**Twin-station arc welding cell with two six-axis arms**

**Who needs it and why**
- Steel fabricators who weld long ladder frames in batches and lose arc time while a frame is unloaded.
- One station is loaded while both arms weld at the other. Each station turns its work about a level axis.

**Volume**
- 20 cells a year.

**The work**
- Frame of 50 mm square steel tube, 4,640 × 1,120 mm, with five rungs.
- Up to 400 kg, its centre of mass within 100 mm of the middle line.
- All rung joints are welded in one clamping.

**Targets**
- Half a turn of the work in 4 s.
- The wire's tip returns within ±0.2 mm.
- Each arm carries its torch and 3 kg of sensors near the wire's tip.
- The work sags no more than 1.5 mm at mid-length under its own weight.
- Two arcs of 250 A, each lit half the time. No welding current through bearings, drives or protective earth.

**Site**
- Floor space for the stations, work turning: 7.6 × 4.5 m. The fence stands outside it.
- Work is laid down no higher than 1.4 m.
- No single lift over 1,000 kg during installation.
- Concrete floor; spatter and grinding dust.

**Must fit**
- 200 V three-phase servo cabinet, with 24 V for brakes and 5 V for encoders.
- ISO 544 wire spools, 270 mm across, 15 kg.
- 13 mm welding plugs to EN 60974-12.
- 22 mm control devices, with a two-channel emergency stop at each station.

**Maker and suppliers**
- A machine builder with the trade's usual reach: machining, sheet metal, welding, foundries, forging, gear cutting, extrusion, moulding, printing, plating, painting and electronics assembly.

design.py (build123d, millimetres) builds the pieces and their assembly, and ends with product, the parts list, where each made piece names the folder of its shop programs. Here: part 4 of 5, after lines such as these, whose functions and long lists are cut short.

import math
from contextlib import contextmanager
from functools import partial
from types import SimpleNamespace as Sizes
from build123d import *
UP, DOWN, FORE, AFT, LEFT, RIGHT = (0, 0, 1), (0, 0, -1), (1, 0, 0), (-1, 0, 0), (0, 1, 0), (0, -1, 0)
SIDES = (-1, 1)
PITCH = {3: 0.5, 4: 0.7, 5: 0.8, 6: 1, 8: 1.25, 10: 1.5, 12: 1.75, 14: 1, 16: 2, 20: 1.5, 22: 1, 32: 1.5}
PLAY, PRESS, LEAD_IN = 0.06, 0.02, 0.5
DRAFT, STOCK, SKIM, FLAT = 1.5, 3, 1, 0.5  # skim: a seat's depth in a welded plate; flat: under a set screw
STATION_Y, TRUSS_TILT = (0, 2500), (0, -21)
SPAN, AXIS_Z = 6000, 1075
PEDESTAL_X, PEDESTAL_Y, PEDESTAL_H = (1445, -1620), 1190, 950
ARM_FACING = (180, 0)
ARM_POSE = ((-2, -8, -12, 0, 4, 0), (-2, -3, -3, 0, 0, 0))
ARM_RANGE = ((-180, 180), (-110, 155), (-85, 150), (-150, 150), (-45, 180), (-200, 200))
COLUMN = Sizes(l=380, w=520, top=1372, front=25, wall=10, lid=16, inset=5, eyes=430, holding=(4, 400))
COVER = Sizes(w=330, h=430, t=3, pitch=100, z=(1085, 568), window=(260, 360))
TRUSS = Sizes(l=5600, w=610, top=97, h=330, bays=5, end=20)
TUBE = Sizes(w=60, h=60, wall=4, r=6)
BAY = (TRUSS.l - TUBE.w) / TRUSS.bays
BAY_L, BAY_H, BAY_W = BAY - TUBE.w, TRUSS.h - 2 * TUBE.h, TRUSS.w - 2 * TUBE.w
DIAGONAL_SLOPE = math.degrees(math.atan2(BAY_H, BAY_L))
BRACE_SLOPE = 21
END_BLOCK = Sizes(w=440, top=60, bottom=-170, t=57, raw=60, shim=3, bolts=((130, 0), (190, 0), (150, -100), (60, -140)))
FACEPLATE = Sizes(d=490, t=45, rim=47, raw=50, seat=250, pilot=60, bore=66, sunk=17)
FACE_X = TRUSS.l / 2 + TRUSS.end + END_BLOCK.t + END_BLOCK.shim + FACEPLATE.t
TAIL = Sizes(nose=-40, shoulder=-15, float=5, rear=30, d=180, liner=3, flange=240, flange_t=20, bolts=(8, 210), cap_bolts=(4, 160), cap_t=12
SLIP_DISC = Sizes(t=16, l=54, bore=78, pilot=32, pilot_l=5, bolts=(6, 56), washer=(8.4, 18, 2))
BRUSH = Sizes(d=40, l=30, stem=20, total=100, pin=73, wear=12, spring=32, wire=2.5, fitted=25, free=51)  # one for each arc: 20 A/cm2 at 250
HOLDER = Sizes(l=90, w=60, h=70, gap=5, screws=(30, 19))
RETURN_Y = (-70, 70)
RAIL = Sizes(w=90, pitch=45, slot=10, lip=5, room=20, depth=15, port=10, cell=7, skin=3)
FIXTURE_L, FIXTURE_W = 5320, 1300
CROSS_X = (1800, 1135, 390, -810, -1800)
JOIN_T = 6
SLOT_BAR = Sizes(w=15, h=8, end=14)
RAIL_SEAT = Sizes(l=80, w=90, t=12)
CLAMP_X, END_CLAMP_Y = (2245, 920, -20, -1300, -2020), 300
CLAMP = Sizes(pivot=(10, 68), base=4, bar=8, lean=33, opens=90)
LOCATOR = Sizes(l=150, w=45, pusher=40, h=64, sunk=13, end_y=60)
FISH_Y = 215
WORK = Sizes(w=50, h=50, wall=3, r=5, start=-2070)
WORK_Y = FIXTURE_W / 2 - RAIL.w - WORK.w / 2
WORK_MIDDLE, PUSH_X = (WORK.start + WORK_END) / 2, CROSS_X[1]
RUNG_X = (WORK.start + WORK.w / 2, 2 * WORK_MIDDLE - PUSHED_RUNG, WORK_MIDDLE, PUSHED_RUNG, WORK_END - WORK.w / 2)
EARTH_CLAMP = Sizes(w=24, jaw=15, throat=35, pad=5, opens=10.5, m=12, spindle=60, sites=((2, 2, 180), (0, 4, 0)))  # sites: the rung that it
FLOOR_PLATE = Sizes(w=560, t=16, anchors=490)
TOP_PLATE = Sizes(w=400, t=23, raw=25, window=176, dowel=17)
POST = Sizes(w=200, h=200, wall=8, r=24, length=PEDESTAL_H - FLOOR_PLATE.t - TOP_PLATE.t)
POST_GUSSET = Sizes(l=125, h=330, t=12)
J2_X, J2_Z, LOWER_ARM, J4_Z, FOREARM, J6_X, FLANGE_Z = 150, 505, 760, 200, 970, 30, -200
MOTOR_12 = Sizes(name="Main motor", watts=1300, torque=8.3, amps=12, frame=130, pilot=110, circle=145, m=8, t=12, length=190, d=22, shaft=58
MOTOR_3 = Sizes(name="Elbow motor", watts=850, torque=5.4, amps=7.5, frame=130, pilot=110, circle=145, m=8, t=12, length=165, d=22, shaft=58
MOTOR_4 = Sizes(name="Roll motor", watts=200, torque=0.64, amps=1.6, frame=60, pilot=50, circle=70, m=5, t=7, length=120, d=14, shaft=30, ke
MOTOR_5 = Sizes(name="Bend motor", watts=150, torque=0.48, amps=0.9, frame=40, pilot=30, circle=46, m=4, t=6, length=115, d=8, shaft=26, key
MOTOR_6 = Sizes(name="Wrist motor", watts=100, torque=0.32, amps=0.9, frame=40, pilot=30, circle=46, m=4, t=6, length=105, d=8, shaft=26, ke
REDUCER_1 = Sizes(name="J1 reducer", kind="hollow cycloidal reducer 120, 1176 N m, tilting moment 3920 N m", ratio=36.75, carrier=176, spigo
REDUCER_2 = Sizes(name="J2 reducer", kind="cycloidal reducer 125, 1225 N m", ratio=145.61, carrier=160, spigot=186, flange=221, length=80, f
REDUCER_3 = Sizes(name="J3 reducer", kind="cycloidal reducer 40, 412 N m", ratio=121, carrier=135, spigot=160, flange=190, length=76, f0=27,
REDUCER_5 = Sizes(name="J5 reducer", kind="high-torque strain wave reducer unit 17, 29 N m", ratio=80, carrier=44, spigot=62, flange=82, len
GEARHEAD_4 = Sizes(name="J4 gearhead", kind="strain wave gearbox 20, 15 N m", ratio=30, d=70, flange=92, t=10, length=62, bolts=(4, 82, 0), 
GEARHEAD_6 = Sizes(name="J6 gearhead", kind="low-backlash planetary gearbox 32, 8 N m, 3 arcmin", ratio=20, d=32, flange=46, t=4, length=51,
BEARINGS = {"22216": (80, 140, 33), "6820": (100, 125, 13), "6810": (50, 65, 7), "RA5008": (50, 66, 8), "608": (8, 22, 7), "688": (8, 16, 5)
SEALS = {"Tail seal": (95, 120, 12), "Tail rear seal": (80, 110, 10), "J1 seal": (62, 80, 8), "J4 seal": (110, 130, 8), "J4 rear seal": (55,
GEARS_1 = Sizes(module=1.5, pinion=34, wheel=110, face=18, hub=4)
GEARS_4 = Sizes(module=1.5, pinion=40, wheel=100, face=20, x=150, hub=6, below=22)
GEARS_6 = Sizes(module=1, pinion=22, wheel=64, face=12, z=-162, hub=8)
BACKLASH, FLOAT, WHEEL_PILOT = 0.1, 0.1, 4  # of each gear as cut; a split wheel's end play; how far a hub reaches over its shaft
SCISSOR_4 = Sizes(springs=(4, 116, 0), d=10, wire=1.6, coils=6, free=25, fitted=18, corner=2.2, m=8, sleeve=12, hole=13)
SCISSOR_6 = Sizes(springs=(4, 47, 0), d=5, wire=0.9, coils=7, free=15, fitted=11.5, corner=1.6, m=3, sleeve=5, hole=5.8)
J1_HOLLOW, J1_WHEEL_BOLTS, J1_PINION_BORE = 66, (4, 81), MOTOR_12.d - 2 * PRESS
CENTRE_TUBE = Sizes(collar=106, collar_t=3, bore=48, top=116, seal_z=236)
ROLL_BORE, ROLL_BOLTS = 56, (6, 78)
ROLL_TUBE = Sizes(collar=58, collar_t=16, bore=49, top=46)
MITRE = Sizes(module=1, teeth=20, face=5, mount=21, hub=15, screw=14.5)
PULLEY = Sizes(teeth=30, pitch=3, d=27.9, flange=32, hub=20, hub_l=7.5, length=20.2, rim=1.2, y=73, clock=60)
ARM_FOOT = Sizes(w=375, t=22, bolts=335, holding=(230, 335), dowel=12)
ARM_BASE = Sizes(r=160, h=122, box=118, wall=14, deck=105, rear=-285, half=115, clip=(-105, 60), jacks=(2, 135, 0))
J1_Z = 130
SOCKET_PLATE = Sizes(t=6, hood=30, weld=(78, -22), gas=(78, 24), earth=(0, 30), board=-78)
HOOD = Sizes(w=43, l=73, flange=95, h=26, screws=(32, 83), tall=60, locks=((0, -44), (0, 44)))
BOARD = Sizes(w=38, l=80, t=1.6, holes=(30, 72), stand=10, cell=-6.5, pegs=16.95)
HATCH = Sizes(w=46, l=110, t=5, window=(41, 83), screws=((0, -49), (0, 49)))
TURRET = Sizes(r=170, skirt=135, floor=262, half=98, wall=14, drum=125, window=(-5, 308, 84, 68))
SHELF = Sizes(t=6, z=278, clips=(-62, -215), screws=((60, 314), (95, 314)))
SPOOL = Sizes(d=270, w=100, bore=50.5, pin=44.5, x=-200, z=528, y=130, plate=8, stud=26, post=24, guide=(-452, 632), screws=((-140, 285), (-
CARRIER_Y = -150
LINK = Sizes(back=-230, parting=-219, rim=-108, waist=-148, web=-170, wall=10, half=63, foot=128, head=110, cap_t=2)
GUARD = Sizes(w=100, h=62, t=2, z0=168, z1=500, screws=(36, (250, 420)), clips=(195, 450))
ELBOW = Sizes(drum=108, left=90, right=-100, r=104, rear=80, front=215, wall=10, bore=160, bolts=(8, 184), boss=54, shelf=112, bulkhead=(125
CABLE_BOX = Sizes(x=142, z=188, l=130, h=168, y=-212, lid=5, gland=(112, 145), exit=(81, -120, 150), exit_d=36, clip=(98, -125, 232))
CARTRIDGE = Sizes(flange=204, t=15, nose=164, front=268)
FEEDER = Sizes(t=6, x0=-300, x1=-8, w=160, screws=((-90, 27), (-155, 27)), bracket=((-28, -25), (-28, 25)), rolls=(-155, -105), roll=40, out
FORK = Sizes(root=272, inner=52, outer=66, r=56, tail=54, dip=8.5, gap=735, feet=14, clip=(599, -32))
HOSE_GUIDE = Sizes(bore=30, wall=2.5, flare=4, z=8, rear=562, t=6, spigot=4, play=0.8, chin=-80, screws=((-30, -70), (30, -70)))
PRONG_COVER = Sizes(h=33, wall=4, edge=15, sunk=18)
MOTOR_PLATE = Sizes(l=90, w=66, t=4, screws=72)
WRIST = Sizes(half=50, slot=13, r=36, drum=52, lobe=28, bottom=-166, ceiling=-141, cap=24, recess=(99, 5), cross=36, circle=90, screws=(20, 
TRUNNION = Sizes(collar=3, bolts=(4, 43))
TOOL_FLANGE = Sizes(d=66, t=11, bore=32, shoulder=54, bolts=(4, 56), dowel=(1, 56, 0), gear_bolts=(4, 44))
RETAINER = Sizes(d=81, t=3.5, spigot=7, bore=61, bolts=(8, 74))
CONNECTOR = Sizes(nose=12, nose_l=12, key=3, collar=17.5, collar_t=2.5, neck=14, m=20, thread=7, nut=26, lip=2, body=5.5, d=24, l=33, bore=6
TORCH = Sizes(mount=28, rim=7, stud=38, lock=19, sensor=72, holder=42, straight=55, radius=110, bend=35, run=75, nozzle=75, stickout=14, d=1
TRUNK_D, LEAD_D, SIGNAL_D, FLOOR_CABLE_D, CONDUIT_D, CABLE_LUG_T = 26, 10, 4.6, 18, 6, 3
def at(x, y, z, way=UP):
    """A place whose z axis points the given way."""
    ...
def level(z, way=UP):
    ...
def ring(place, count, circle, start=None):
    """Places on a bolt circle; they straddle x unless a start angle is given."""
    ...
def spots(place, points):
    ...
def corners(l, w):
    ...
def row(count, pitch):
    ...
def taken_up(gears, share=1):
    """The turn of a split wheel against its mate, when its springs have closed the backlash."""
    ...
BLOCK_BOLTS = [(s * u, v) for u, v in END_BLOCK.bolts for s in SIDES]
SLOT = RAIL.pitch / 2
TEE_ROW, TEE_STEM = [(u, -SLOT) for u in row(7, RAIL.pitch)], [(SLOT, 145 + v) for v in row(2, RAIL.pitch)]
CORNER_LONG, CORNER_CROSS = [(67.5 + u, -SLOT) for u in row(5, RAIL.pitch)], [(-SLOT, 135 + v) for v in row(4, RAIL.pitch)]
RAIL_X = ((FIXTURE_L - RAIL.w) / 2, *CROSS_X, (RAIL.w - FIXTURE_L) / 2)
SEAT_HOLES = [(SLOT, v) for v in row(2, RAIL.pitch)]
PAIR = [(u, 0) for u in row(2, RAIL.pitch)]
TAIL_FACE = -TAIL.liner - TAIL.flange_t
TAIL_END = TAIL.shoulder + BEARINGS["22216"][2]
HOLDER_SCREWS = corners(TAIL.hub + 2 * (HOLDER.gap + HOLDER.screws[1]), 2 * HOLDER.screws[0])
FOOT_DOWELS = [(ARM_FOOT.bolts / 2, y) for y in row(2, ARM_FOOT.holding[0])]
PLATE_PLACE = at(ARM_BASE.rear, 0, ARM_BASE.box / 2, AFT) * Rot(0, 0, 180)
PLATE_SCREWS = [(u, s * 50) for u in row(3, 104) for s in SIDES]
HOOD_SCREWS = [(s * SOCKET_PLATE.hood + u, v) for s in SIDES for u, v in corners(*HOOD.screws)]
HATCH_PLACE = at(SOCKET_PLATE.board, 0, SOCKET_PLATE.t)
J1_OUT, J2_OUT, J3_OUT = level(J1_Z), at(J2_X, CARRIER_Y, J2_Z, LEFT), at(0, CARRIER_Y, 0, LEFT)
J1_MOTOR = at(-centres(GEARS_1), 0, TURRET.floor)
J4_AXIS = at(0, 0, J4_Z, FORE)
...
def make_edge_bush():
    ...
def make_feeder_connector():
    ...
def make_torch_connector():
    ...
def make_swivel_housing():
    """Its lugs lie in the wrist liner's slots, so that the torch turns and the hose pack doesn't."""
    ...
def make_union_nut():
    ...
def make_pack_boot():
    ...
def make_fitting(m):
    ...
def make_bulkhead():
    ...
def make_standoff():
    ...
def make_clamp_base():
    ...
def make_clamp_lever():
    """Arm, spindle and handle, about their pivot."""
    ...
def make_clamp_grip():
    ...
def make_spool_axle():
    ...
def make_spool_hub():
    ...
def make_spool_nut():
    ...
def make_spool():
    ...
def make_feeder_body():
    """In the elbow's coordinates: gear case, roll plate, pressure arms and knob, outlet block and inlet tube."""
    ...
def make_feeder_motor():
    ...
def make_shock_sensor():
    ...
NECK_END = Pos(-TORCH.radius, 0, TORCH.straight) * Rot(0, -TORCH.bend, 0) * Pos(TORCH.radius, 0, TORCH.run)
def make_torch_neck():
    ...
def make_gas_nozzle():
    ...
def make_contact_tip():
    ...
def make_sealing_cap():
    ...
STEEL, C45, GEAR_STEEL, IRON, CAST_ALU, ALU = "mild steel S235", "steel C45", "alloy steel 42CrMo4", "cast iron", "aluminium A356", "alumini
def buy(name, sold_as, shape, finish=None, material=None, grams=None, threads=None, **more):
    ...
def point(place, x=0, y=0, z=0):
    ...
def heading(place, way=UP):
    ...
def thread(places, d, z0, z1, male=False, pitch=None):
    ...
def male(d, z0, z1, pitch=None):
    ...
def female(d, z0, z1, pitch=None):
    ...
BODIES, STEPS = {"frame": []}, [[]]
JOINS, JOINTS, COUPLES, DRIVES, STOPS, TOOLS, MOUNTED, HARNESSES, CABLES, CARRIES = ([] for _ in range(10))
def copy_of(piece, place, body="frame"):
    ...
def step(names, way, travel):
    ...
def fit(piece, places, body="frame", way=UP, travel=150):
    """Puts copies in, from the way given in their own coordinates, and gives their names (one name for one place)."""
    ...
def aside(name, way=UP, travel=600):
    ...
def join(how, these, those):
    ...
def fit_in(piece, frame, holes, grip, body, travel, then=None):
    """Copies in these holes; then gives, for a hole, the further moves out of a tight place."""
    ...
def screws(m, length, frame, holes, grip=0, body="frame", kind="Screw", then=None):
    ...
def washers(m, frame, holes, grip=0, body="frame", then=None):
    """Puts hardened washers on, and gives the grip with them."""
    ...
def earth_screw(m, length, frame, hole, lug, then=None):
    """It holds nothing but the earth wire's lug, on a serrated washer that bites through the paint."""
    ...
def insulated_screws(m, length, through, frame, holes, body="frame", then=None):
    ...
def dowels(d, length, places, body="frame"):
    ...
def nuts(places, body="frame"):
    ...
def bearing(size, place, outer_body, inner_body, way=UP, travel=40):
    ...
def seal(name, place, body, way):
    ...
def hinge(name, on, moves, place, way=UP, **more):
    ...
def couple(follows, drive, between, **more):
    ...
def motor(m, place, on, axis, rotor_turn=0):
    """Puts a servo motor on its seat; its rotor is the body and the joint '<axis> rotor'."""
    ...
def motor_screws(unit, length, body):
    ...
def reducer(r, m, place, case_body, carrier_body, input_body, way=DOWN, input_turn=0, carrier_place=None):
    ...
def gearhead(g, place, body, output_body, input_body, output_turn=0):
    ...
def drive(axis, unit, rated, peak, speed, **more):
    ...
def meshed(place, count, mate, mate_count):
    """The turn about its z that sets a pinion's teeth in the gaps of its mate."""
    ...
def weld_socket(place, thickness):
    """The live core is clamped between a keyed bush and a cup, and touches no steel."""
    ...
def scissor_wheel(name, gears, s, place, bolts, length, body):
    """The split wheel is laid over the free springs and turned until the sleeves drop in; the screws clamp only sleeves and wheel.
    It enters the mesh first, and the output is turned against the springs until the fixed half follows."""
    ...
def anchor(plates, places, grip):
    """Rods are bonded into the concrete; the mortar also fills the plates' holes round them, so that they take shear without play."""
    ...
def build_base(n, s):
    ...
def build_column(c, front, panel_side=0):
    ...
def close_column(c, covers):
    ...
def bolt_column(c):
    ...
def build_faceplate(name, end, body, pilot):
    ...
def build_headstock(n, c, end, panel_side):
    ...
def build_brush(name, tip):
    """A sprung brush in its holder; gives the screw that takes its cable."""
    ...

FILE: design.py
def build_tailstock(n, c, end):
    body, cap_face = f"truss {n}", TAIL.rear + TAIL.cap_t
    axis, shaft_axis = c * at(0, 0, AXIS_Z, FORE), end * at(SPAN / 2, 0, 0, FORE)
    with aside(f"tailstock {n}", heading(c, FORE)):
        build_column(c, "Tail plate")
        fit("Tail insulator", axis, way=DOWN, travel=200)
        housing = fit("Tail housing", axis, way=DOWN, travel=200)
        insulated_screws(12, 50, TAIL.flange_t + 2, axis, ring(level(TAIL_FACE, DOWN), *TAIL.bolts))
        join("press", seal("Tail seal", axis * level(TAIL.nose), "frame", DOWN), housing)
        shaft = fit("Tail shaft", shaft_axis, body, DOWN, 250)
        join("press", bearing("22216", axis * level(TAIL.shoulder), "frame", body, travel=450)[1], shaft)
        fit(buy("Circlip", "shaft circlip DIN 471 80 x 2.5, groove 76.5 x 2.65", make_circlip, "blackened steel", "spring steel", 33, flexible=True), shaft_axis * level(TAIL_END), body, travel=400)
        cap = fit("Tail cap", axis * level(TAIL.rear), travel=400)
        screws(8, 25, axis, ring(level(TAIL.rear), *TAIL.cap_bolts), TAIL.cap_t)
        fit(buy("Grease nipple", "grease nipple M6, DIN 71412 A, straight", make_grease_nipple, "zinc steel", "zinc steel", 3.1, male(6, 0, -5.5)), axis * at(0, TAIL.nipple, cap_face), travel=400)
        join("press", seal("Tail rear seal", axis * level(TAIL.rear + SEALS["Tail rear seal"][2], DOWN), "frame", DOWN), cap)
        fit("Slip disc", shaft_axis * level(TAIL.end), body, travel=400)
        holes = ring(level(TAIL.end + SLIP_DISC.t), *SLIP_DISC.bolts)
        fit_in(buy("Conical washer", "conical spring washer DIN 6796 8, drawn flat", partial(sleeve, *SLIP_DISC.washer), "zinc steel", "spring steel", 3), shaft_axis, holes, 0, body, 400)
        screws(8, 30, shaft_axis, holes, SLIP_DISC.washer[2], body)
        tips = [axis * Rot(0, 0, 90 - 90 * s) * at(TAIL.hub / 2, 0, cap_face + HOLDER.w / 2, FORE) for s in SIDES]
        studs = [build_brush(f"brush {n}{arm}", tip) for arm, tip in zip("AB", tips)]
        fit(buy("Wide washer", "wide plain washer 8.4 x 24 x 2", partial(sleeve, 8.4, 24, 2), "zinc steel", "steel", 6), spots(axis * level(cap_face + HOLDER.w), HOLDER_SCREWS))
        screws(8, 70, axis, spots(level(cap_face), HOLDER_SCREWS), HOLDER.w + 2)
        hatch = c * at(COLUMN.l, 0, COVER.z[1], FORE)
        mouths = [hatch * at(y, 0, COVER.t) for y in RETURN_Y]
        with aside(f"return cover {n}", heading(hatch), 150):
            fit("Return cover", hatch)
            sockets = [weld_socket(mouth, COVER.t) for mouth in mouths]
        build_faceplate(f"tail faceplate {n}", end, body, "Pilot plug")
        fit("Tail shim", end * at(FACE_X - FACEPLATE.t - END_BLOCK.shim, 0, 0, FORE), body, DOWN)
        for arm, stud, tip, socket, mouth in zip("AB", studs, tips, sockets, mouths):
            wire_return(n, arm, stud, tip * level(BRUSH.total), socket, mouth)
        close_column(c, ["Column cover", None])
    bolt_column(c)


def build_truss(n, t):
    """Welds the truss, and slides it onto the headstock's pilot."""
    body, y = f"truss {n}", (TRUSS.w - TUBE.w) / 2
    top, mid, low = TRUSS.top - TUBE.h / 2, TRUSS.top - TRUSS.h / 2, TRUSS.top - TRUSS.h + TUBE.h / 2
    nodes, bays = row(TRUSS.bays + 1, BAY), row(TRUSS.bays, BAY)
    fit("Head insulator", t * at(FACE_X - FACEPLATE.t - END_BLOCK.shim, 0, 0, FORE), body, DOWN)
    with aside(body, AFT, 100):
        lower = dict(zip(SIDES, fit("Chord", [t * Pos(0, s * y, low) for s in SIDES], body)))
        ties = fit("Truss tie", [t * Pos(x, 0, low) * Rot(0, 0, 90) for x in nodes], body)
        join("weld", ties, list(lower.values()))
        for k, brace in enumerate(fit("Plan brace", [t * Pos(x, 0, low) * Rot(180 * (k % 2), 0, 0) * Rot(0, 0, BRACE_SLOPE) for k, x in enumerate(bays)], body)):
            join("weld", brace, ties[k : k + 2])
        upper = {}
        for s in SIDES:
            posts = fit("Truss post", [t * Pos(x, s * y, mid) * Rot(0, -90, 0) for x in nodes], body, FORE)
            diagonals = fit("Diagonal", [t * Pos(x, s * y, mid) * Rot(90 if k % 2 else -90, 0, 0) * Rot(0, 0, DIAGONAL_SLOPE) for k, x in enumerate(bays)], body)
            upper[s] = fit("Chord", t * Pos(0, s * y, top), body)
            join("weld", posts + diagonals, [lower[s], upper[s]])
        join("weld", fit("Truss tie", [t * Pos(x, 0, top) * Rot(0, 0, 90) for x in nodes], body), list(upper.values()))
        for s in SIDES:
            seats = [t * Pos(x, s * (BAY_W - RAIL_SEAT.l) / 2, TRUSS.top - RAIL_SEAT.t) for x in RAIL_X]
            join("weld", fit("Rail seat", seats, body), upper[s])
            end = t * Rot(0, 0, 90 - 90 * s)
            plate = fit("Truss end", end * at(TRUSS.l / 2, 0, 0, FORE), body)
            join("weld", plate, [*lower.values(), *upper.values(), fit("End block", end * at(TRUSS.l / 2 + TRUSS.end, 0, 0, FORE), body)])


def bolt_truss(n, end, insulated):
    holes, way_out = [at(TRUSS.l / 2, u, v, AFT) for u, v in BLOCK_BOLTS], lambda p: [(-250, 0, 0), (0, 0, 600)]
    if insulated:
        insulated_screws(16, 110, TRUSS.end + END_BLOCK.t + 2, end, holes, f"truss {n}", way_out)
    else:
        screws(16, 110, end, holes, 0, f"truss {n}", then=way_out)

def build_fixture(n, t):
    body, e = f"truss {n}", RAIL.w / 2
    f = t * level(TRUSS.top + e)
    long_y, end_x = FIXTURE_W / 2 - e, FIXTURE_L / 2 - e
    bars = {}

    def under(place, holes, rail):
        """Notes the slot bar that takes these screws, in the rail named by its x or its side."""
        (u0, v0), (u1, v1) = holes[0], holes[-1]
        bar = place * Pos((u0 + u1) / 2, (v0 + v1) / 2, -RAIL.lip - SLOT_BAR.h / 2) * Rot(0, 0, 90 * (u0 == u1))
        bars.setdefault(rail, []).append((f"Slot bar {len(holes)}", f * bar))
        return spots(place, holes)

    plates, plate_screws = {"Tee plate": [], "Corner plate": [], "Fish plate": []}, []
    for b in SIDES:
        for up in SIDES:
            for x in CROSS_X:
                place = Plane((x, b * long_y, up * e), x_dir=(-b * up, 0, 0), z_dir=(0, 0, up)).location
                plates["Tee plate"].append(place)
                plate_screws += under(place, TEE_ROW, b) + under(place, TEE_STEM, x)
            for a in SIDES:
                flip = a * b * up  # the plate lies either way up
                place = Plane((a * end_x, b * long_y, up * e), x_dir=(-a, 0, 0), z_dir=(0, 0, up)).location
                plates["Corner plate"].append(place if flip > 0 else place * level(JOIN_T, DOWN))
                plate_screws += under(place, [(u, flip * v) for u, v in CORNER_LONG], b) + under(place, [(u, flip * v) for u, v in CORNER_CROSS], a * end_x)
        plates["Fish plate"].append(place := at(FIXTURE_L / 2, b * FISH_Y, 0, FORE))
        for v in (-SLOT, SLOT):
            plate_screws += under(place, [(u, v) for u, _ in PAIR], end_x)
    clamps = [(at(x, b * (long_y + SLOT), e) * Rot(0, 0, -90 * b), b) for b in SIDES for x in CLAMP_X] + [(at(end_x + SLOT, b * END_CLAMP_Y, e) * Rot(0, 0, 180), end_x) for b in SIDES]
    clamp_screws = [hole for place, rail in clamps for hole in under(place * Rot(0, 0, 90), PAIR, rail)]
    stations = ((PUSH_X, -1), (PUSH_X, 1), (CROSS_X[0], 1), (CROSS_X[-1], 1))  # the push block; three locators on the far rail, the first opposite it
    side_stops, end_stop = [at(x, b * (long_y - SLOT), e) for x, b in stations], at(end_x - SLOT, LOCATOR.end_y, e) * Rot(0, 0, 90)
    side_screws, end_screws = [hole for (_, b), p in zip(stations, side_stops) for hole in under(p, PAIR, b)], under(end_stop, PAIR, end_x)
    seat_screws = [hole for x in RAIL_X for b in SIDES for hole in under(at(x, b * (BAY_W - RAIL_SEAT.l) / 2, -e, DOWN), SEAT_HOLES, x)]

    with aside(f"fixture {n}", heading(t), 300):
        for rail in (-1, *RAIL_X, 1):
            along = rail in SIDES
            with aside(f"rail {n} at {rail:g}", heading(t, LEFT), 200):
                fit("Long rail" if along else "Cross rail", f * (Pos(0, rail * long_y, 0) if along else Pos(rail, 0, 0) * Rot(0, 0, 90)), body)
                step([copy_of(piece, place, body) for piece, place in bars[rail]], heading(t, FORE if along else LEFT), FIXTURE_L if along else FIXTURE_W)
        for up in SIDES:
            step([copy_of(piece, f * p, body) for piece in ("Tee plate", "Corner plate") for p in plates[piece] if p.position.Z * up > 0], heading(t, (0, 0, up)), 50)
        fit("Fish plate", [f * p for p in plates["Fish plate"]], body)
        screws(8, 20, f, plate_screws, JOIN_T, body, "Bright screw")
        pusher = fit("Push block", f * side_stops[0] * level(JOIN_T), body)
        fit("Locator", [f * p * level(JOIN_T) for p in side_stops[1:]] + [f * end_stop], body)
        screws(8, 70, f, side_screws, JOIN_T + LOCATOR.h - LOCATOR.sunk, body, "Bright screw")
        screws(8, 65, f, end_screws, LOCATOR.h - LOCATOR.sunk, body, "Bright screw")
    screws(8, 25, f, seat_screws, RAIL_SEAT.t, body, "Bright screw", then=lambda p: [(math.copysign(100, round(p.X / BAY) * BAY - p.X), 0, 0), (0, 0, 500)])

    piece = buy("Work frame", "workpiece: ladder frame of 50 x 50 tube, tack welded", make_work_frame, "#5c3b2a paint", STEEL, prop=True)
    work = fit(piece, f * at(WORK_MIDDLE, 0, e + JOIN_T + WORK.h / 2), body, travel=300)
    name, tip = f"push screw {n}", f * at(PUSH_X, -WORK_Y - WORK.w / 2, e + JOIN_T + WORK.h / 2, RIGHT)
    screw = screws(12, 40, tip, [Pos()], 40, name, "Set screw")[0]  # tightened before the clamps, with the work against its end stop
    JOINTS.append({"name": name, "type": "screw", "on": body, "moves": name, "at": point(tip, z=20), "axis": heading(tip), "pitch": PITCH[12], "range": [0, 360 * math.ceil(LOCATOR.w / PITCH[12])], "comes_out": True, "holds_by": [screw, pusher]})
    STOPS.append({"joint": name, "at": 0, "between": [screw, work]})
    CARRIES.append({"on": [work], "newtons": 4000})
    part = lambda name, shape, finish, material, grams: buy(f"Toggle clamp {name}", "hold-down toggle clamp, locks over centre, 2.3 kN", shape, finish, material, grams)
    for k, (place, rail) in enumerate(clamps, 1):
        name, pivot = f"clamp {n}{chr(96 + k)}", f * place * Pos(CLAMP.pivot[0], 0, CLAMP.pivot[1])
        base, lever, _ = step([copy_of(part("base", make_clamp_base, "zinc steel", "steel", 220), f * place, body), copy_of(part("lever", make_clamp_lever, "zinc steel", "steel", 160), pivot, name),
                               copy_of(part("grip", make_clamp_grip, "#d8333c plastic", "PVC", 30), pivot, name)], heading(t), 200)
        hinge(name, body, name, pivot, RIGHT, range=[0, CLAMP.opens], holds_by=[base, lever])
        STOPS.extend([{"joint": name, "at": 0, "between": [lever, work]}, {"joint": name, "at": CLAMP.opens, "between": [lever, base]}])
    screws(8, 18, f, clamp_screws, CLAMP.base, body, "Bright screw")
    for arm, (rung, rail, turn) in zip("AB", EARTH_CLAMP.sites):
        build_earth_clamp(n, arm, f, work, RUNG_X[rung], CROSS_X[rail], turn)


def build_earth_clamp(n, arm, f, work, rung_x, rail_x, turn):
    """Each arc's current leaves the work by a screw clamp on a spot ground bright, and by its lead to the truss"""
    body, name, c, e = f"truss {n}", f"earth clamp {n}{arm}", EARTH_CLAMP, RAIL.w / 2
    place = f * at(rung_x, 0, e + JOIN_T + WORK.h / 2) * Rot(0, 0, turn)
    pad, seat_hole = place * level(-WORK.h / 2, DOWN), at(rail_x - SLOT, (BAY_W - RAIL_SEAT.l) / 2, -e - RAIL_SEAT.t, DOWN)
    part = lambda name, shape, finish, material, grams, threads: buy(f"Earth clamp {name}", "screw earth clamp for welding, 500 A", shape, finish, material, grams, threads)
    frame = copy_of(part("frame", make_earth_clamp_frame, "brass", "brass", 560, thread([EARTH_NUT], c.m, 0, c.jaw) + thread([EARTH_STUD], 10, 0, -c.jaw)), place, body)
    spindle = copy_of(part("spindle", make_earth_clamp_spindle, "zinc steel", "steel", 85, male(c.m, c.spindle - 15, c.pad)), pad, name)
    STEPS[-1].append({"put": [frame, spindle], "path": [heading(place, move) for move in ((60, 0, 0), (0, 0, 200))]})
    join("clamp", frame, work)
    travel = 360 * c.opens / PITCH[c.m]
    JOINTS.append({"name": name, "type": "screw", "on": body, "moves": name, "at": point(place * EARTH_NUT, z=c.jaw / 2), "axis": heading(pad), "pitch": PITCH[c.m], "range": [0, travel], "holds_by": [spindle, frame]})
    STOPS.extend([{"joint": name, "at": 0, "between": [spindle, work]}, {"joint": name, "at": travel, "between": [spindle, frame]}])
    studs = screws(10, 16, place, [EARTH_STUD], CABLE_LUG_T, body, "Bright screw") + screws(8, 16, f, [seat_hole], CABLE_LUG_T, body, "Bright screw", then=lambda p: [(-55, 0, 0), (0, 0, 500)])
    wire_earth_clamp(n, arm, studs, place, f * at(*seat_hole.position))


def build_station(n):
    s = Pos(0, STATION_Y[n - 1], 0)
    truss = s * level(AXIS_Z) * Rot(TRUSS_TILT[n - 1], 0, 0)
    about = Rot(0, 0, 180)
    build_base(n, s)
    build_headstock(n, s * Pos(SPAN / 2, 0, 0), truss, 1 if n == 1 else -1)
    build_truss(n, truss)
    bolt_truss(n, truss, insulated=True)
    build_tailstock(n, s * about * Pos(SPAN / 2, 0, 0), truss * about)
    bolt_truss(n, truss * about, insulated=False)
    build_fixture(n, truss)


def build_pedestal(n, p):
    with aside(f"pedestal {n}"):
        plate = fit("Floor plate", p)
        post = fit("Pedestal post", p * level(FLOOR_PLATE.t + POST.length / 2) * Rot(0, -90, 0), way=FORE)
        gussets = fit("Pedestal gusset", [p * Rot(0, 0, 90 * k) * at(POST.w / 2, POST_GUSSET.t / 2, FLOOR_PLATE.t, RIGHT) for k in range(4)], way=FORE, travel=250)
        top = fit("Pedestal top", p * level(PEDESTAL_H - TOP_PLATE.t))
        join("weld", post, [plate, top, *gussets])
        join("weld", gussets, plate)
    join("press", dowels(ARM_FOOT.dowel, 35, spots(p * level(PEDESTAL_H - TOP_PLATE.dowel + 1), FOOT_DOWELS)), top)
    anchor([plate] * 4, spots(p, corners(FLOOR_PLATE.anchors, FLOOR_PLATE.anchors)), FLOOR_PLATE.t)


def p_clip(d, place, body, length=12, path=(), wall=0):
    """Closes a clip round the harness, and gives that hold. Through a wall it is screwed from outside, into a nut of its own."""
    sold_as = f"cushioned harness clamp, {d} mm bundle, band 15 wide, M6" + " with captive nut" * bool(wall)
    piece = buy(f"{'Wall' if wall else 'Harness'} clip {d}", sold_as, partial(make_p_clip, d, bool(wall)), "zinc steel", "steel", d, female(6, 2, 7) if wall else None)
    name = fit(piece, place, body, travel=12)
    if path:
        STEPS[-1][-1] = {"put": [name], "path": [heading(place, move) for move in path]}
    screws(6, length, place, [level(-wall, DOWN) if wall else level(2)], 0, body)
    return {"by": name, "after": name, "at": point(place, d / 2 + 12, 0, d / 2 + 2), "along": heading(place, LEFT)}


def pulley(place, body):
    name = fit(buy("Pulley", "timing pulley HTD 3M, 30 teeth, 9 mm belt, bore 8", make_pulley, "aluminium", "aluminium 6061", 24, thread([at(0, 0, PULLEY.hub_l / 2, FORE)], 4, 4, PULLEY.hub / 2)), place, body, travel=40)
    screws(4, 6, place, [at(4 - FLAT, 0, PULLEY.hub_l / 2, FORE)], 6, body, "Set screw")
    return name


def mitre_gear(place, body):
    name = fit(buy("Mitre gear", "mitre bevel gear, module 1, 20 teeth, bore 8, hardened", make_mitre_gear, "steel", "steel C45", 16, thread([at(0, 0, MITRE.screw, FORE)], 3, 4, MITRE.hub / 2)), place, body, DOWN, 30)
    screws(3, 4, place, [at(4 - FLAT, 0, MITRE.screw, FORE)], 4, body, "Set screw")
    return name


def arm_links(n, angles):
    """Where an arm's base, turret, lower arm, elbow, forearm, wrist and flange stand at these joint angles."""
    j1, j2, j3, j4, j5, j6 = angles
    links = [Pos(PEDESTAL_X[n], PEDESTAL_Y, PEDESTAL_H) * Rot(0, 0, ARM_FACING[n])]
    for move in (Rot(0, 0, j1), Pos(J2_X, 0, J2_Z) * Rot(0, j2, 0), Pos(0, 0, LOWER_ARM) * Rot(0, -j3, 0), Pos(0, 0, J4_Z) * Rot(j4, 0, 0), Pos(FOREARM, 0, 0) * Rot(0, -j5, 0), Pos(J6_X, 0, 0) * Rot(0, 0, j6)):
        links.append(links[-1] * move)
    return links


def build_shoulder(a):
    """Turret with the J1 and J2 drives, on the base."""
    base, turret, lower = a.links[:3]
    body, r, out = a.bodies[1], REDUCER_1, turret * J1_OUT
    j1, j2, wheel_body = a.axes[0], a.axes[1], f"{a.axes[0]} wheel"
    casting = fit("Turret", turret, body)
    join("press", seal("J1 seal", turret * level(CENTRE_TUBE.seal_z + SEALS["J1 seal"][2], DOWN), body, UP), casting)
    screws(8, 10, turret, [*J1_GREASE, J2_GREASE], 0, body, "Set screw")  # grease plugs
    with aside(f"{j1} reducer", heading(turret, DOWN), 200):
        gear = reducer(r, MOTOR_12, out, body, "frame", wheel_body, carrier_place=base * J1_OUT)
        wheel = fit("J1 wheel", wheel_place := out * level(r.reach), wheel_body)
        screws(5, 30, wheel_place, ring(Pos(), *J1_WHEEL_BOLTS), GEARS_1.face, wheel_body)
    screws(r.case_m, 45, out, ring(level(r.f0, DOWN), *r.case), 0, body)
    seat_place = turret * J1_MOTOR
    turn = meshed(seat_place, GEARS_1.pinion, wheel_place, GEARS_1.wheel)
    with aside(f"{j1} motor", UP, 300):
        first = motor(MOTOR_12, seat_place, body, j1, turn)
        pinion = fit("J1 pinion", seat_place * level(J1_Z + r.reach - TURRET.floor) * Rot(0, 0, turn), first.joint, DOWN)
        join("press", pinion, first.rotor)
    motor_screws(first, 25, body)
    fit("Cable tube", base * J1_OUT, way=DOWN, travel=200)
    fit("Arm base", base, way=DOWN)
    screws(r.out_m, 45, base, ring(level(ARM_BASE.deck, DOWN), *r.out))
    hinge(wheel_body, body, wheel_body, out)
    couple(wheel_body, j1, [gear.input, gear.carrier], ratio=r.ratio, unit=True)
    couple(first.joint, wheel_body, [pinion, wheel], ratio=-GEARS_1.wheel / GEARS_1.pinion)
    drive(j1, first, 790, 1960, 197)
    second = pitch_drive(j2, REDUCER_2, MOTOR_12, turret * J2_OUT, lower * at(0, CARRIER_Y, 0, LEFT), body, a.bodies[2], 180, 1)
    drive(j2, second, 1020, 2800, 175)  # 8.3 N m x 145.61 x 0.85
    fit("Cable shelf", turret * level(SHELF.z), body, RIGHT)
    screws(6, 16, turret, spots(at(0, -TURRET.half, 0, RIGHT), SHELF.screws), SHELF.t, body)
    a.motors += [first, second]


def pitch_drive(axis, r, m, out, carrier_place, case_body, carrier_body, clocking, sign):
    """A cycloidal reducer with its motor on the same axis, as at J2 and J3."""
    gear = reducer(r, m, out, case_body, carrier_body, f"{axis} rotor", input_turn=clocking, carrier_place=carrier_place)
    screws(r.case_m, 40 if r is REDUCER_2 else 35, out, ring(level(r.f0, DOWN), *r.case), 0, case_body)
    servo = motor(m, out * level(r.reach) * Rot(0, 0, clocking), case_body, axis)
    motor_screws(servo, 25, case_body)
    screws(8, 45, out, [level(r.reach - m.shaft, DOWN)], 30, servo.joint)
    couple(servo.joint, axis, [gear.input, gear.carrier], ratio=sign * r.ratio, unit=True)
    return servo


# Power and signal inserts differ in kind and gender, so that neither plug enters the other's socket
INSERTS = {"Signal": "size 10B, 62 gold contacts, 50 V 5 A, sockets on the arm", "Power": "size 10B, modular, 20 contacts 16 A and 17 of 10 A, 400 V, leading earth, pins on the arm"}


def build_sockets(a):
    place, p = a.links[0] * PLATE_PLACE, SOCKET_PLATE
    locks = thread(spots(level(HOOD.h - 8), HOOD.locks), 4, 0, -12)
    with aside(f"{a.name} sockets", heading(place), 150):
        fit("Socket plate", place)
        a.bulkheads = [fit(buy(f"{name} socket", f"heavy-duty bulkhead socket, {insert}", make_bulkhead, "grey paint", "aluminium A380", 190, locks), place * at(s * p.hood, 0, p.t)) for s, (name, insert) in zip(SIDES, INSERTS.items())]
        screws(4, 8, place, spots(level(p.t), HOOD_SCREWS), 4)
        a.earth = earth_screw(5, 6, place, at(*p.earth, 0, DOWN), 0.8)
        a.weld_socket = weld_socket(place * at(*p.weld, p.t), p.t)
        a.gas_inlet = fit(buy("Gas fitting", "bulkhead push-in fitting M12 for 6 mm hose", partial(make_fitting, 12), "nickel", "brass", 22, male(12, 0, -16)), place * at(*p.gas, p.t))
    screws(5, 16, place, spots(Pos(), PLATE_SCREWS), p.t)


def build_battery(a):
    place, posts = a.links[0] * PLATE_PLACE * HATCH_PLACE, spots(level(0, DOWN), corners(*BOARD.holes))
    with aside(f"{a.name} battery", heading(place), 100):
        fit("Battery hatch", place)
        fit(buy("Standoff", "hexagon standoff M3 x 10, male and female", make_standoff, "brass", "brass", 2, male(3, 0, -5) + female(3, BOARD.stand, 3)), [place * post for post in posts])
        a.board = fit("Battery board", place * level(-BOARD.stand, DOWN))
        screws(3, 6, place, posts, BOARD.stand + BOARD.t)
    screws(4, 10, place, spots(Pos(), HATCH.screws), HATCH.t)


def bolt_lower_arm(a, z, r, length):
    holes = ring(at(0, LINK.web, z, RIGHT), *r.out)
    screws(r.out_m, length, a.links[2], holes, washers(r.out_m, a.links[2], holes, 0, a.bodies[2]), a.bodies[2])


def build_elbow(a):
    lower, elbow = a.links[2:4]
    body, (j3, j4) = a.bodies[3], a.axes[2:4]
    pinion_body, wheel_place = f"{j4} pinion", a.links[4] * at(GEARS_4.x + GEARS_4.face, 0, 0, AFT)
    with aside(body, heading(elbow, LEFT), 400):
        a.elbow = fit("Elbow", elbow, body)
        join("press", seal("J4 rear seal", elbow * J4_AXIS * level(ELBOW.bulkhead[1] - SEALS["J4 rear seal"][2]), body, UP), a.elbow)
        join("press", fit(buy("Grommet", f"rubber grommet for a {CABLE_BOX.exit_d} mm hole", make_grommet, "black rubber", "rubber NBR", 7), elbow * BOX_EXIT, body), a.elbow)
        screws(8, 10, elbow, [*J4_GREASE, J3_GREASE], 0, body, "Set screw")  # grease plugs
        third = pitch_drive(j3, REDUCER_3, MOTOR_3, elbow * J3_OUT, lower * at(0, CARRIER_Y, LOWER_ARM, LEFT), body, a.bodies[2], -135, 1)
        place = elbow * J4_DRIVE * Rot(0, 0, 180)
        turn = meshed(place, GEARS_4.pinion, wheel_place * taken_up(GEARS_4, 0.5), GEARS_4.wheel)
        with aside(f"{j4} gearhead", heading(place), 150):
            _, output, wave = gearhead(GEARHEAD_4, place, body, pinion_body, f"{j4} rotor", turn)
            a.roll_pinion = fit("J4 pinion", place * level(ELBOW.rear - 2 - GEARS_4.x - GEARS_4.face) * Rot(0, 0, turn), pinion_body, DOWN)
            join("press", a.roll_pinion, output)
        screws(GEARHEAD_4.m, 20, place, ring(Pos(), *GEARHEAD_4.bolts), GEARHEAD_4.t, body)
        fourth = motor(MOTOR_4, place * level(GEARHEAD_4.t), body, j4)
        motor_screws(fourth, 16, body)
    bolt_lower_arm(a, LOWER_ARM, REDUCER_3, 35)
    hinge(pinion_body, body, pinion_body, place, DOWN)
    couple(fourth.joint, pinion_body, [wave, output], ratio=GEARHEAD_4.ratio, unit=True)
    drive(j3, third, 410, 1030, 185)
    drive(j4, fourth, 34, 67, 410)
    a.motors += [third, fourth]


def build_wrist(a):
    """The J6 gearhead, spur pair and hollow output go into the wrist body from below."""
    wrist, flange_place = a.links[5:7]
    body, tool, j6 = a.bodies[5], a.bodies[6], a.axes[5]
    pinion_body, shaft_body = f"{j6} pinion", f"{j6} offset shaft"
    place, line, wheel_place = wrist * J6_DRIVE, wrist * Pos(0, J6_SIDE, 0), flange_place * level(GEARS_6.z)
    turn = meshed(place, GEARS_6.pinion, wheel_place * taken_up(GEARS_6, 0.5), GEARS_6.wheel)
    join("press", fit("Wrist liner", wrist * Pos(J6_X, 0, 0), body, DOWN), a.wrist)
    join("press", seal("J6 seal", wrist * at(J6_X, 0, WRIST.ceiling + SEALS["J6 seal"][2], DOWN), body, UP), a.wrist)
    with aside(f"{j6} gearhead", heading(place), 200):
        _, output, sun = gearhead(GEARHEAD_6, place, body, pinion_body, shaft_body, turn)
        pinion = fit("J6 pinion", place * level(WRIST.ceiling - GEARS_6.z - GEARS_6.face) * Rot(0, 0, turn), pinion_body)
        shaft = fit("Offset shaft", line * Rot(0, 0, -45), shaft_body)
        _, inner = bearing("608", line * level(-MITRE.mount - BEARINGS["608"][2]), body, shaft_body)
        a.mitre = mitre_gear(line * Rot(0, 0, -45) * level(0, DOWN), shaft_body)
    join("press", shaft, [sun, inner])
    join("press", pinion, output)
    screws(GEARHEAD_6.m, 10, place, ring(Pos(), *GEARHEAD_6.bolts), GEARHEAD_6.t, body)
    bottom, recess = wrist * level(WRIST.bottom), WRIST.recess[1] - WRIST.cap
    join("press", dowels(4, 16, [bottom * at(u, v, 6, DOWN) for u, v in WRIST_DOWELS], body), a.wrist)
    with aside(f"{j6} output", heading(wrist, DOWN), 100):
        cap = fit("Wrist cap", bottom, body)
        bearing("RA5008", wrist * at(J6_X, 0, J6_BEARING_Z), body, tool, DOWN)
        fit("Bearing retainer", retainer := bottom * at(J6_X, 0, recess, DOWN), body)
        screws(3, 10, retainer, ring(Pos(), *RETAINER.bolts), RETAINER.t, body)
        outer, inner = bearing("688", bottom * at(0, J6_SIDE, -BEARINGS["688"][2]), body, pinion_body)
        a.flange = fit("Tool flange", flange_place, tool, DOWN)
        join("press", fit("Wrist tube", flange_place * level(J6_SHAFT_TOP), tool), a.flange)
        wheel = scissor_wheel("J6", GEARS_6, SCISSOR_6, wheel_place, TOOL_FLANGE.gear_bolts, 25, tool)
    join("press", outer, cap)
    join("press", inner, output)
    screws(4, 25, bottom, [at(u, v, recess + 4, DOWN) for u, v in WRIST_SCREWS], 0, body)
    hinge(pinion_body, body, pinion_body, line)
    hinge(shaft_body, body, shaft_body, line)
    couple(pinion_body, j6, [pinion, wheel], ratio=-GEARS_6.wheel / GEARS_6.pinion)
    couple(shaft_body, pinion_body, [sun, output], ratio=GEARHEAD_6.ratio, unit=True)


def build_forearm(a):
    elbow, fore, wrist = a.links[3:6]
    (housing, body, hand), (j4, j5, j6) = a.bodies[3:6], a.axes[3:6]
    cross_body, r = f"{j6} cross shaft", REDUCER_5
    with aside(body, heading(fore, FORE), 200):
        fork = fit("Forearm", fore, body)
        screws(8, 10, fore, prong_feet(1) + prong_feet(-1), 0, body, "Set screw")  # close the holes by which it was milled
        screws(10, 10, fore, [FORE_PLUG], 0, body, "Set screw")  # closes the tapped hole for a user's bracket
        a.wrist_lead_after = last_put()
        a.wrist_holds["fork"] = p_clip(LEAD_D, fore * at(FORK.clip[0], FORK.inner, FORK.clip[1], RIGHT) * Rot(0, 0, 90), body, path=((0, 0, 40), (0, -500, 0)))
        a.wrist = fit("Wrist", wrist, hand, DOWN, 200)
        gear = reducer(r, MOTOR_5, fore * J5_OUT, body, hand, f"{j5} input", UP, PULLEY.clock - FORK.dip, carrier_place=wrist * at(0, WRIST.half - 3, 0, LEFT))
        screws(r.case_m, 16, fore, ring(J5_OUT * level(r.f1), *r.case), 0, body)
        screws(r.out_m, 30, wrist, ring(at(0, 25, 0, RIGHT), *r.out), 0, hand)
        right = wrist * at(0, 0, 0, RIGHT)
        join("press", fit(buy("Sealing cap", "bore sealing cap 36 x 3", make_sealing_cap, "black rubber", "rubber NBR", 6), right * level(WRIST.slot), hand), a.wrist)
        build_wrist(a)
        outer, inner = bearing("6810", right * level(FORK.outer - BEARINGS["6810"][2]), body, hand)
        join("press", outer, fork)
        with aside(cross_body, heading(right), 100):
            trunnion = fit("Trunnion", right, hand)
            rings = [bearing("688", right * level(z), hand, cross_body, way) for z, way in ((MITRE.mount - J6_SIDE, DOWN), (FORK.outer + TRUNNION.collar - BEARINGS["688"][2], UP))]
            shaft = fit("Cross shaft", right, cross_body)
            mitre = mitre_gear(right * level(-J6_SIDE), cross_body)
        join("press", trunnion, [inner] + [outer for outer, _ in rings])
        join("press", shaft, [inner for _, inner in rings])
        screws(3, 25, right, ring(level(FORK.outer + TRUNNION.collar), *TRUNNION.bolts), 0, hand)
        hinge(f"{j5} input", body, f"{j5} input", fore * J5_OUT)
        hinge(cross_body, hand, cross_body, right)
        couple(f"{j5} input", j5, [gear.input, gear.carrier], ratio=r.ratio, unit=True)
        couple(cross_body, f"{j6} offset shaft", [mitre, a.mitre], ratio=1)
        on_shaft = level(PULLEY.y - FORK.outer) * Rot(0, 0, PULLEY.clock)
        ends = (fore * on_prong(1, 0) * on_shaft, right * level(PULLEY.y))
        for (side, length), size, axis, driven, shaft_end in zip(WRIST_DRIVES, (MOTOR_5, MOTOR_6), (j5, j6), (f"{j5} input", cross_body), ends):
            plate, hub = fore * on_prong(side, belt_span(length)), fore * on_prong(side, 0)
            with aside(f"{axis} motor", heading(plate), 200):
                fit("Motor plate", plate, body)
                servo = motor(size, plate * level(0, DOWN) * Rot(0, 0, 90 * side), body, axis, -PULLEY.clock - 90 * side)
                motor_screws(servo, 10, body)
            screws(5, 16, plate, ring(Pos(), 2, MOTOR_PLATE.screws, 0), MOTOR_PLATE.t, body)
            wheels = [pulley(plate * on_shaft, servo.joint), pulley(shaft_end, driven)]
            piece = buy(f"Belt {length}", f"timing belt HTD 3M, 9 wide, endless, {length} long", partial(make_belt, length), "black rubber", "rubber", length / 50, flexible=True)
            belt = copy_of(piece, hub * level(PULLEY.y - FORK.outer + (PULLEY.hub_l + PULLEY.length) / 2), body)
            STEPS[-1].append({"put": [belt], "in_place": "wound"})  # the endless belt is slipped over the pulleys while the motor plate is slack
            couple(servo.joint, driven, wheels, belt=belt)
            a.motors.append(servo)
        way_in = ((FORK.gap - HOSE_GUIDE.rear + 8, 0, 0), (0, 0, 200))
        STEPS[-1].append({"put": [copy_of("Hose guide", fore, body)], "path": [heading(fore, move) for move in way_in]})
        screws(4, 14, fore, GUIDE_SCREWS, HOSE_GUIDE.t, body, "Button screw", then=lambda p: [(0, 0, -100)])
        axis, line = elbow * J4_AXIS, fore * at(0, 0, 0, FORE)
        shaft = fit("Roll shaft", line, body, DOWN)
        with aside(f"{j4} cartridge", heading(axis, DOWN), 150):
            cartridge = fit("Roll cartridge", axis, housing)
            rings = [bearing("6820", axis * level(x), housing, body, way) for x, way in zip(J4_BEARINGS, (DOWN, UP))]
            join("press", cartridge, [seal("J4 seal", axis * level(CARTRIDGE.front, DOWN), housing, DOWN)] + [outer for outer, _ in rings])
        join("press", shaft, [inner for _, inner in rings])
        tube = fit("Roll tube", rear := fore * at(J4_BEARINGS[0] - WHEEL_PILOT, 0, 0, AFT), body)
        bush = fit(buy("Edge bush", f"nylon cable bush for a {ROLL_TUBE.bore} mm bore", make_edge_bush, "black plastic", "PA6", 4), rear * level(ROLL_TUBE.top), body)
        join("press", tube, [shaft, bush])
        wheel = scissor_wheel("J4", GEARS_4, SCISSOR_4, fore * at(GEARS_4.x + GEARS_4.face, 0, 0, AFT), ROLL_BOLTS, 140, body)
    screws(6, 30, elbow, ring(J4_AXIS * level(ELBOW.front), *ELBOW.bolts), CARTRIDGE.t, housing, then=lambda p: [(0, 2 * p.Y, 2 * (p.Z - J4_Z))])
    couple(f"{j4} pinion", j4, [a.roll_pinion, wheel], ratio=-GEARS_4.wheel / GEARS_4.pinion)
    drive(j5, a.motors[4], 29, 56, 410)  # 0.48 N m x 80 x 0.78 is 30; the reducer sets the limit
    drive(j6, a.motors[5], 10, 20, 610, **{"with": j5})

def build_welding_set(a):
    turret, elbow = a.links[1], a.links[3]
    body, f = a.bodies[3], FEEDER
    fit("Feeder bracket", elbow * level(ELBOW.shelf), body)
    screws(6, 16, elbow, spots(level(ELBOW.shelf), f.bracket), f.t, body)
    part = lambda name, shape, finish, grams, threads=None: buy(f"Feeder {name}", "four-roll wire feeder with 24 V 80 W gear motor, encoder and gas valve, on an insulating foot", shape, finish, "aluminium A380", grams, threads)
    feed, roll_place = f"{a.name} feed", elbow * at(f.rolls[1], -8.95, J4_Z - f.roll / 2 - 0.6, LEFT)
    socket = thread([J4_AXIS], CONNECTOR.m, f.outlet, f.outlet - CONNECTOR.thread - 2, male=True)
    a.feeder, a.feed_motor, roll = step([copy_of(part("body", make_feeder_body, "aluminium", 1700, socket), elbow, body), copy_of(part("motor", make_feeder_motor, "light grey paint", 1900, thread(spots(Pos(), f.motor_screws), 5, 0, 10)), elbow * FEED_MOTOR, body),
                                         copy_of(part("roll", partial(sleeve, 10 + PLAY, f.roll, 17), "steel", 150), roll_place, feed)], heading(elbow), 250)
    screws(5, 35, elbow, [p * level(-28, DOWN) for p in spots(FEED_MOTOR, f.motor_screws)], 0, body)
    screws(6, 25, elbow, spots(level(ELBOW.shelf), f.screws), f.t + 8, body)
    hinge(feed, body, feed, roll_place)
    DRIVES.append({"joint": feed, "by": [a.feed_motor, roll], "rated": 4, "peak": 8, "speed": 1000})
    body, s, reel = a.bodies[1], SPOOL, f"{a.name} spool"
    outer = TURRET.half + STOCK + s.plate
    fit("Spool bracket", turret * at(0, outer, 0, RIGHT), body, DOWN)
    screws(10, 20, turret, [at(x, outer, z, LEFT) for x, z in s.screws], 0, body)
    fit("Guide post", post := turret * at(s.guide[0], outer, s.guide[1], LEFT), body)
    screws(10, 30, post, [level(0, DOWN)], s.plate, body)
    outlet = fit(buy("Wire guide", "push-in fitting M10 for 6 mm wire conduit", partial(make_fitting, 10), "nickel", "brass", 18, male(10, 0, -16)), guide := post * GUIDE_MOUTH, body)
    axle_place, spool_place, sold_as = turret * at(s.x, outer, s.z, LEFT), turret * at(s.x, s.y, s.z, LEFT), "spool hub 51 mm with friction brake"
    axle, hub = step([copy_of(buy("Spool axle", sold_as, make_spool_axle, "zinc steel", "steel", 480, male(16, 0, -s.stud)), axle_place, body),
                      copy_of(buy("Spool hub", sold_as, make_spool_hub, "black plastic", "PA6", 200, male(48, s.y - outer + s.w, s.y - outer + s.w + 16, 3)), axle_place, reel)], heading(axle_place), 100)
    nuts([axle_place * level(-s.plate, DOWN)], body)
    step([copy_of(buy(name, "welding wire ER70S-6, 1.2 mm, 15 kg on a 270 spool", shape, finish, material, grams), spool_place * level(z), reel)
          for name, shape, finish, material, grams, z in (("Spool", make_spool, "white plastic", "PS", 700, 0), ("Wire coil", partial(sleeve, 144, s.d - 24, s.w - 8), "copper", "steel", 15000, 4))], heading(axle_place), 200)
    fit(buy("Spool nut", "spool hub nut M48x3", make_spool_nut, "black plastic", "PA6", 40, female(48, 0, 18, 3)), spool_place * level(s.w), reel)
    hinge(reel, body, reel, axle_place, holds_by=[axle, hub])
    CABLES.append({"d": 1.2, "finish": "copper", "through": [[body, point(turret, s.x - 20, s.y + s.w / 2, s.z + s.d / 2 - 12), heading(turret, AFT)], [body, point(guide), heading(guide)]]})
    lead(f"Conduit {a.name}", "PA hose 6x4 with steel spiral liner, bore 2", end(outlet, "fitting", guide * level(18)), end(a.feeder, "fitting", elbow * J4_AXIS * level(f.inlet, DOWN)), turret,
         2060, (-760, 430, 760), (-820, 500, 1050), (-620, 260, 1400), d=CONDUIT_D)  # the loop that J2 and J3 need for their whole ranges


def pack_end(mouth, plug_body, hose_body):
    """One end of the hose pack: plug, captive union nut and bonded bend relief, with a swivel if plug and hose turn against each other."""
    c, sold_as = CONNECTOR, "hose pack's end fittings, 400 A: keyed push-in plugs with union nuts, rotary joint for current, gas, wire and two signals"
    part = lambda name, shape, finish, material, grams, place, body, threads=None: copy_of(buy(name, sold_as, shape, finish, material, grams, threads), place, body)
    if plug_body == hose_body:
        plug = [part("Feeder connector", make_feeder_connector, "black plastic", "brass", 90, mouth, plug_body)]
    else:
        plug = [part("Torch connector", make_torch_connector, "brass", "brass", 45, mouth, plug_body), part("Swivel housing", make_swivel_housing, "black plastic", "brass", 80, mouth, hose_body)]
    nut = part("Union nut", make_union_nut, "black plastic", "brass", 18, mouth, plug_body, female(c.m, LEAD_IN - c.thread, c.collar_t))
    boot = part("Pack boot", make_pack_boot, "black rubber", "rubber NBR", 6, mouth * level(c.l), hose_body)
    step([*plug, nut, boot], heading(mouth), 30)
    join("glue", boot, plug[-1])
    return Sizes(terminal=plug[-1], boot=boot, back=mouth * level(c.l))


def build_torch(a):
    """Only the union nuts are turned."""
    tool, t = a.bodies[6], TORCH
    mount = a.links[6] * level(FLANGE_Z, DOWN)
    neck, mouths = mount * level(t.mount + t.sensor + t.holder), (a.links[3] * J4_AXIS * level(FEEDER.outlet), mount * level(t.mount - t.stud, DOWN))
    threads = male(20, 0, -t.stud) + thread([NECK_LOCK], 5, 1, -10) + female(16, t.sensor + t.holder, t.sensor + t.holder - 22, 1)
    join("press", dowels(4, 12, ring(mount * level(-6), *TOOL_FLANGE.dowel), tool), a.flange)
    laid_after = last_put()
    with aside(tool, heading(mount), 100):
        fit("Torch mount", mount, tool)
        fit(buy("Shock sensor", "torch holder with collision sensor, 350 A", make_shock_sensor, "aluminium", ALU, 520, threads), mount * level(t.mount), tool)
        swivel = pack_end(mouths[1], tool, a.bodies[5])
        fit(buy("Torch neck", "MIG torch neck, air-cooled, 35 degrees, 350 A", make_torch_neck, "black plastic", "copper", 380, male(16, 0, -20, 1) + thread([NECK_END], 16, 0, 14, True, 1) + thread([NECK_END], 6, t.nozzle - 24, t.nozzle - 34)), neck, tool)
        screws(5, 16, mount, [MOUNT_LOCK], 0, tool, "Set screw")  # enters a hole in the sensor's stud, drilled once it is clocked
        screws(5, 10, mount * level(t.mount), [NECK_LOCK], 0, tool, "Set screw")
        tip = fit(buy("Contact tip", "contact tip M6 for 1.2 mm wire", make_contact_tip, "copper", "copper", 9, male(6, 0, -8)), neck * NECK_END * level(t.nozzle - 24), tool)
        fit(buy("Gas nozzle", "gas nozzle 14 mm, M16x1", make_gas_nozzle, "chrome", "copper", 85, female(16, 0, 16, 1)), neck * NECK_END, tool)
    screws(4, 12, mount, ring(Pos(), *TOOL_FLANGE.bolts), t.rim, tool, then=lambda p: [(p.X, p.Y, 0)])
    wire_torch(a, laid_after, {"feeder": pack_end(mouths[0], a.bodies[3], a.bodies[3]), "torch": swivel})
    TOOLS.append({"on": tip, "at": point(neck * NECK_END, z=t.nozzle + t.stickout), "payload_kg": 3})  # the rated 3 kg is taken at the wire's tip, on top of the torch


def close_arm(a):
    """The harness is laid from the sockets; then its clips are closed, and the covers go on."""
    base, turret, lower, elbow, fore = a.links[:5]
    back, body, beside = lower * at(0, LINK.back, 0, RIGHT), a.bodies[2], -TRUNK_D / 2 - 12
    for piece, (z, rim, _) in zip(("Shoulder cap", "Elbow cap"), LINK_ENDS):
        screws(10, 10, lower, [at(0, LINK.web - 2, z, RIGHT)], 0, body, "Set screw")  # grease plug
        fit(piece, back * Pos(0, z, 0), body)
        screws(4, 10, back, ring(Pos(0, z, 0), 4, 2 * rim - 40), LINK.cap_t, body, "Button screw")
    a.wrist_holds["elbow"] = p_clip(LEAD_D, elbow * LEAD_CLIP, a.bodies[3], 25, ((0, 0, 15), (0, -200, 0)), CLIP_WALL)
    build_sockets(a)
    a.laid_after = last_put()
    holds = {"base": p_clip(TRUNK_D, base * at(ARM_BASE.clip[0], beside, ARM_BASE.clip[1], DOWN) * Rot(0, 0, -90), "frame")}
    holds |= {name: p_clip(TRUNK_D, turret * at(beside, y, SHELF.z + SHELF.t), a.bodies[1], 8) for name, y in zip(("well", "shelf"), SHELF.clips)}
    holds |= {name: p_clip(TRUNK_D, back * Pos(beside, z, 0), body) for name, z in zip(("low", "high"), GUARD.clips)}
    lid = elbow * LID_PLACE
    fit("Box lid", lid, a.bodies[3])
    screws(5, 16, lid, spots(Pos(), LID_SCREWS), CABLE_BOX.lid, a.bodies[3])
    gland = fit(buy("Cable gland", "split cable gland M32x1.5", make_gland, "black plastic", "PA6", 30, male(32, 0, -9)), lid * at(*GLAND_SPOT, CABLE_BOX.lid), a.bodies[3])
    holds["gland"] = {"by": gland, "after": gland, "at": point(lid, *GLAND_SPOT, CABLE_BOX.lid + 6), "along": heading(lid)}
    build_battery(a)
    wire_wrist(a)
    wire_arm(a, holds)
    fit(buy("Guard spacer", "spacer sleeve 6.6 x 12 x 60", partial(sleeve, 6.6, 12, GUARD.h - GUARD.t), "zinc steel", "steel", 37), spots(back, GUARD_SCREWS), body)
    fit("Cable guard", back * level(GUARD.h) * Rot(0, 180, 0), body, DOWN)
    screws(6, 70, back, spots(Pos(), GUARD_SCREWS), GUARD.h, body)
    for side in SIDES:
        fit("Prong cover", fore * on_prong(side, 0), a.bodies[4])
        screws(4, 25, fore, [on_prong(side, *p) for p in PRONG_SCREWS], PRONG_COVER.sunk, a.bodies[4])


def build_arm(n):
    name, pose = "AB"[n], ARM_POSE[n]
    a = Sizes(name=name, links=arm_links(n, pose), axes=[f"{name} J{k}" for k in range(1, 7)], motors=[], wrist_holds={},
              bodies=["frame"] + [f"{name} {link}" for link in ("turret", "lower arm", "elbow", "forearm", "wrist", "torch")])
    for k, way in enumerate((UP, LEFT, RIGHT, FORE, RIGHT, UP)):
        centre = a.links[k + 1] * (J1_OUT, J3_OUT, J3_OUT, Pos(ELBOW.front, 0, 0), Pos(), Pos(0, 0, WRIST.bottom))[k]
        JOINTS.append({"name": a.axes[k], "type": "hinge", "on": a.bodies[k], "moves": a.bodies[k + 1], "at": point(centre), "axis": heading(a.links[k + 1], way), "range": [end - pose[k] for end in ARM_RANGE[k]]})
    build_pedestal(name, a.links[0] * level(-PEDESTAL_H))
    with aside(f"arm {name}"):
        build_shoulder(a)
        fit("Lower arm", a.links[2], a.bodies[2], RIGHT)
        bolt_lower_arm(a, 0, REDUCER_2, 40)
        build_elbow(a)
        build_forearm(a)
        build_welding_set(a)
        close_arm(a)
        build_torch(a)
    feet = corners(ARM_FOOT.bolts, ARM_FOOT.bolts)
    screws(16, 65, a.links[0], spots(level(ARM_FOOT.t), feet), then=lambda p: [(p.X, p.Y, 0)])
    nuts([a.links[0] * at(u, v, -TOP_PLATE.t, DOWN) for u, v in feet])
    wire_to_cabinet(a)


# The controller and the two welding power sources stand in cabinets of their own; the wiring ends at the sockets.
# Motor phases, 200 V AC from one amplifier an axis: positioners 18 A, J1 and J2 12 A, J3 7.5 A, J4 1.6 A, J5 and J6 0.9 A.
# Brakes, 24 V DC 10 A from the controller (the fourteen take 8 A), one relay and a 2 A fuse an axis; they share each motor's power socket.
# Encoders, 5 V DC 4 A (the fourteen take 2.8 A), limited to 0.5 A an axis. Each has a screened cable of three twisted pairs: supply, RS-485 and battery.
# The screens are earthed at the sockets' housings, and pass the wrist's plugs on their last pins.
# The battery board in each arm base keeps the turn counts at 3.6 V; those of the positioners are kept by the controller's battery.
# Feeder motor (24 V 4 A), its encoder, the gas valve (24 V 0.3 A) and the welding current come from the power source.
# Each power source has a return of its own at each station: socket, lead, brush, work lead and earth clamp. The truss is insulated from both columns.
# The shock sensor's closed contact, 24 V, stops its arm when the torch is knocked. Each rail is fused in the cabinet.
# Buttons and their lamps, 24 V DC 0.5 A to the controller's inputs and outputs; the stop button's two channels drop the amplifiers' contactors.
# The site's fence, light curtains and operator stands, with a stop button at each loading side, join the same two channels at the cabinet.

PHASES = (("U", "red"), ("V", "white"), ("W", "blue"), ("PE", "green-yellow"))
BRAKE = (("BRAKE+", "brown"), ("BRAKE-", "black"))
ENCODER = (("5V", "red", 0.2), ("0V", "black", 0.2), ("DATA+", "yellow", 0.02), ("DATA-", "green", 0.02))
BATTERY = (("VBAT", "orange", 0.001), ("GND", "grey", 0.001))
FEED = (("FEED+", "AWG18 red", 4), ("FEED-", "AWG18 black", 4), ("VALVE+", "AWG22 brown", 0.3), ("VALVE-", "AWG22 blue", 0.3))
PULSE = (("FEED 5V", "red", 0.1), ("FEED 0V", "black", 0.1), ("FEED PULSE", "white", 0.02))
SHOCK = (("SHOCK OUT", "yellow", 0.05), ("SHOCK IN", "violet", 0.05))
SIGNAL_CABLE = "6x0.14 screened twisted-pair robot cable"
WRIST_PLUGS = {"wrist power": ("Micro-Fit 2x6", (185, -146, 200)), "wrist data": ("Micro-Fit 2x7", (185, -146, 228))}  # on the front wall of the elbow's cable box


def end(on, by, place, **more):
    """A harness end whose plug or wires leave along the place's z."""
    return {"on": on, "by": by, "at": point(place), "out": heading(place), "row": heading(place, LEFT), **more}
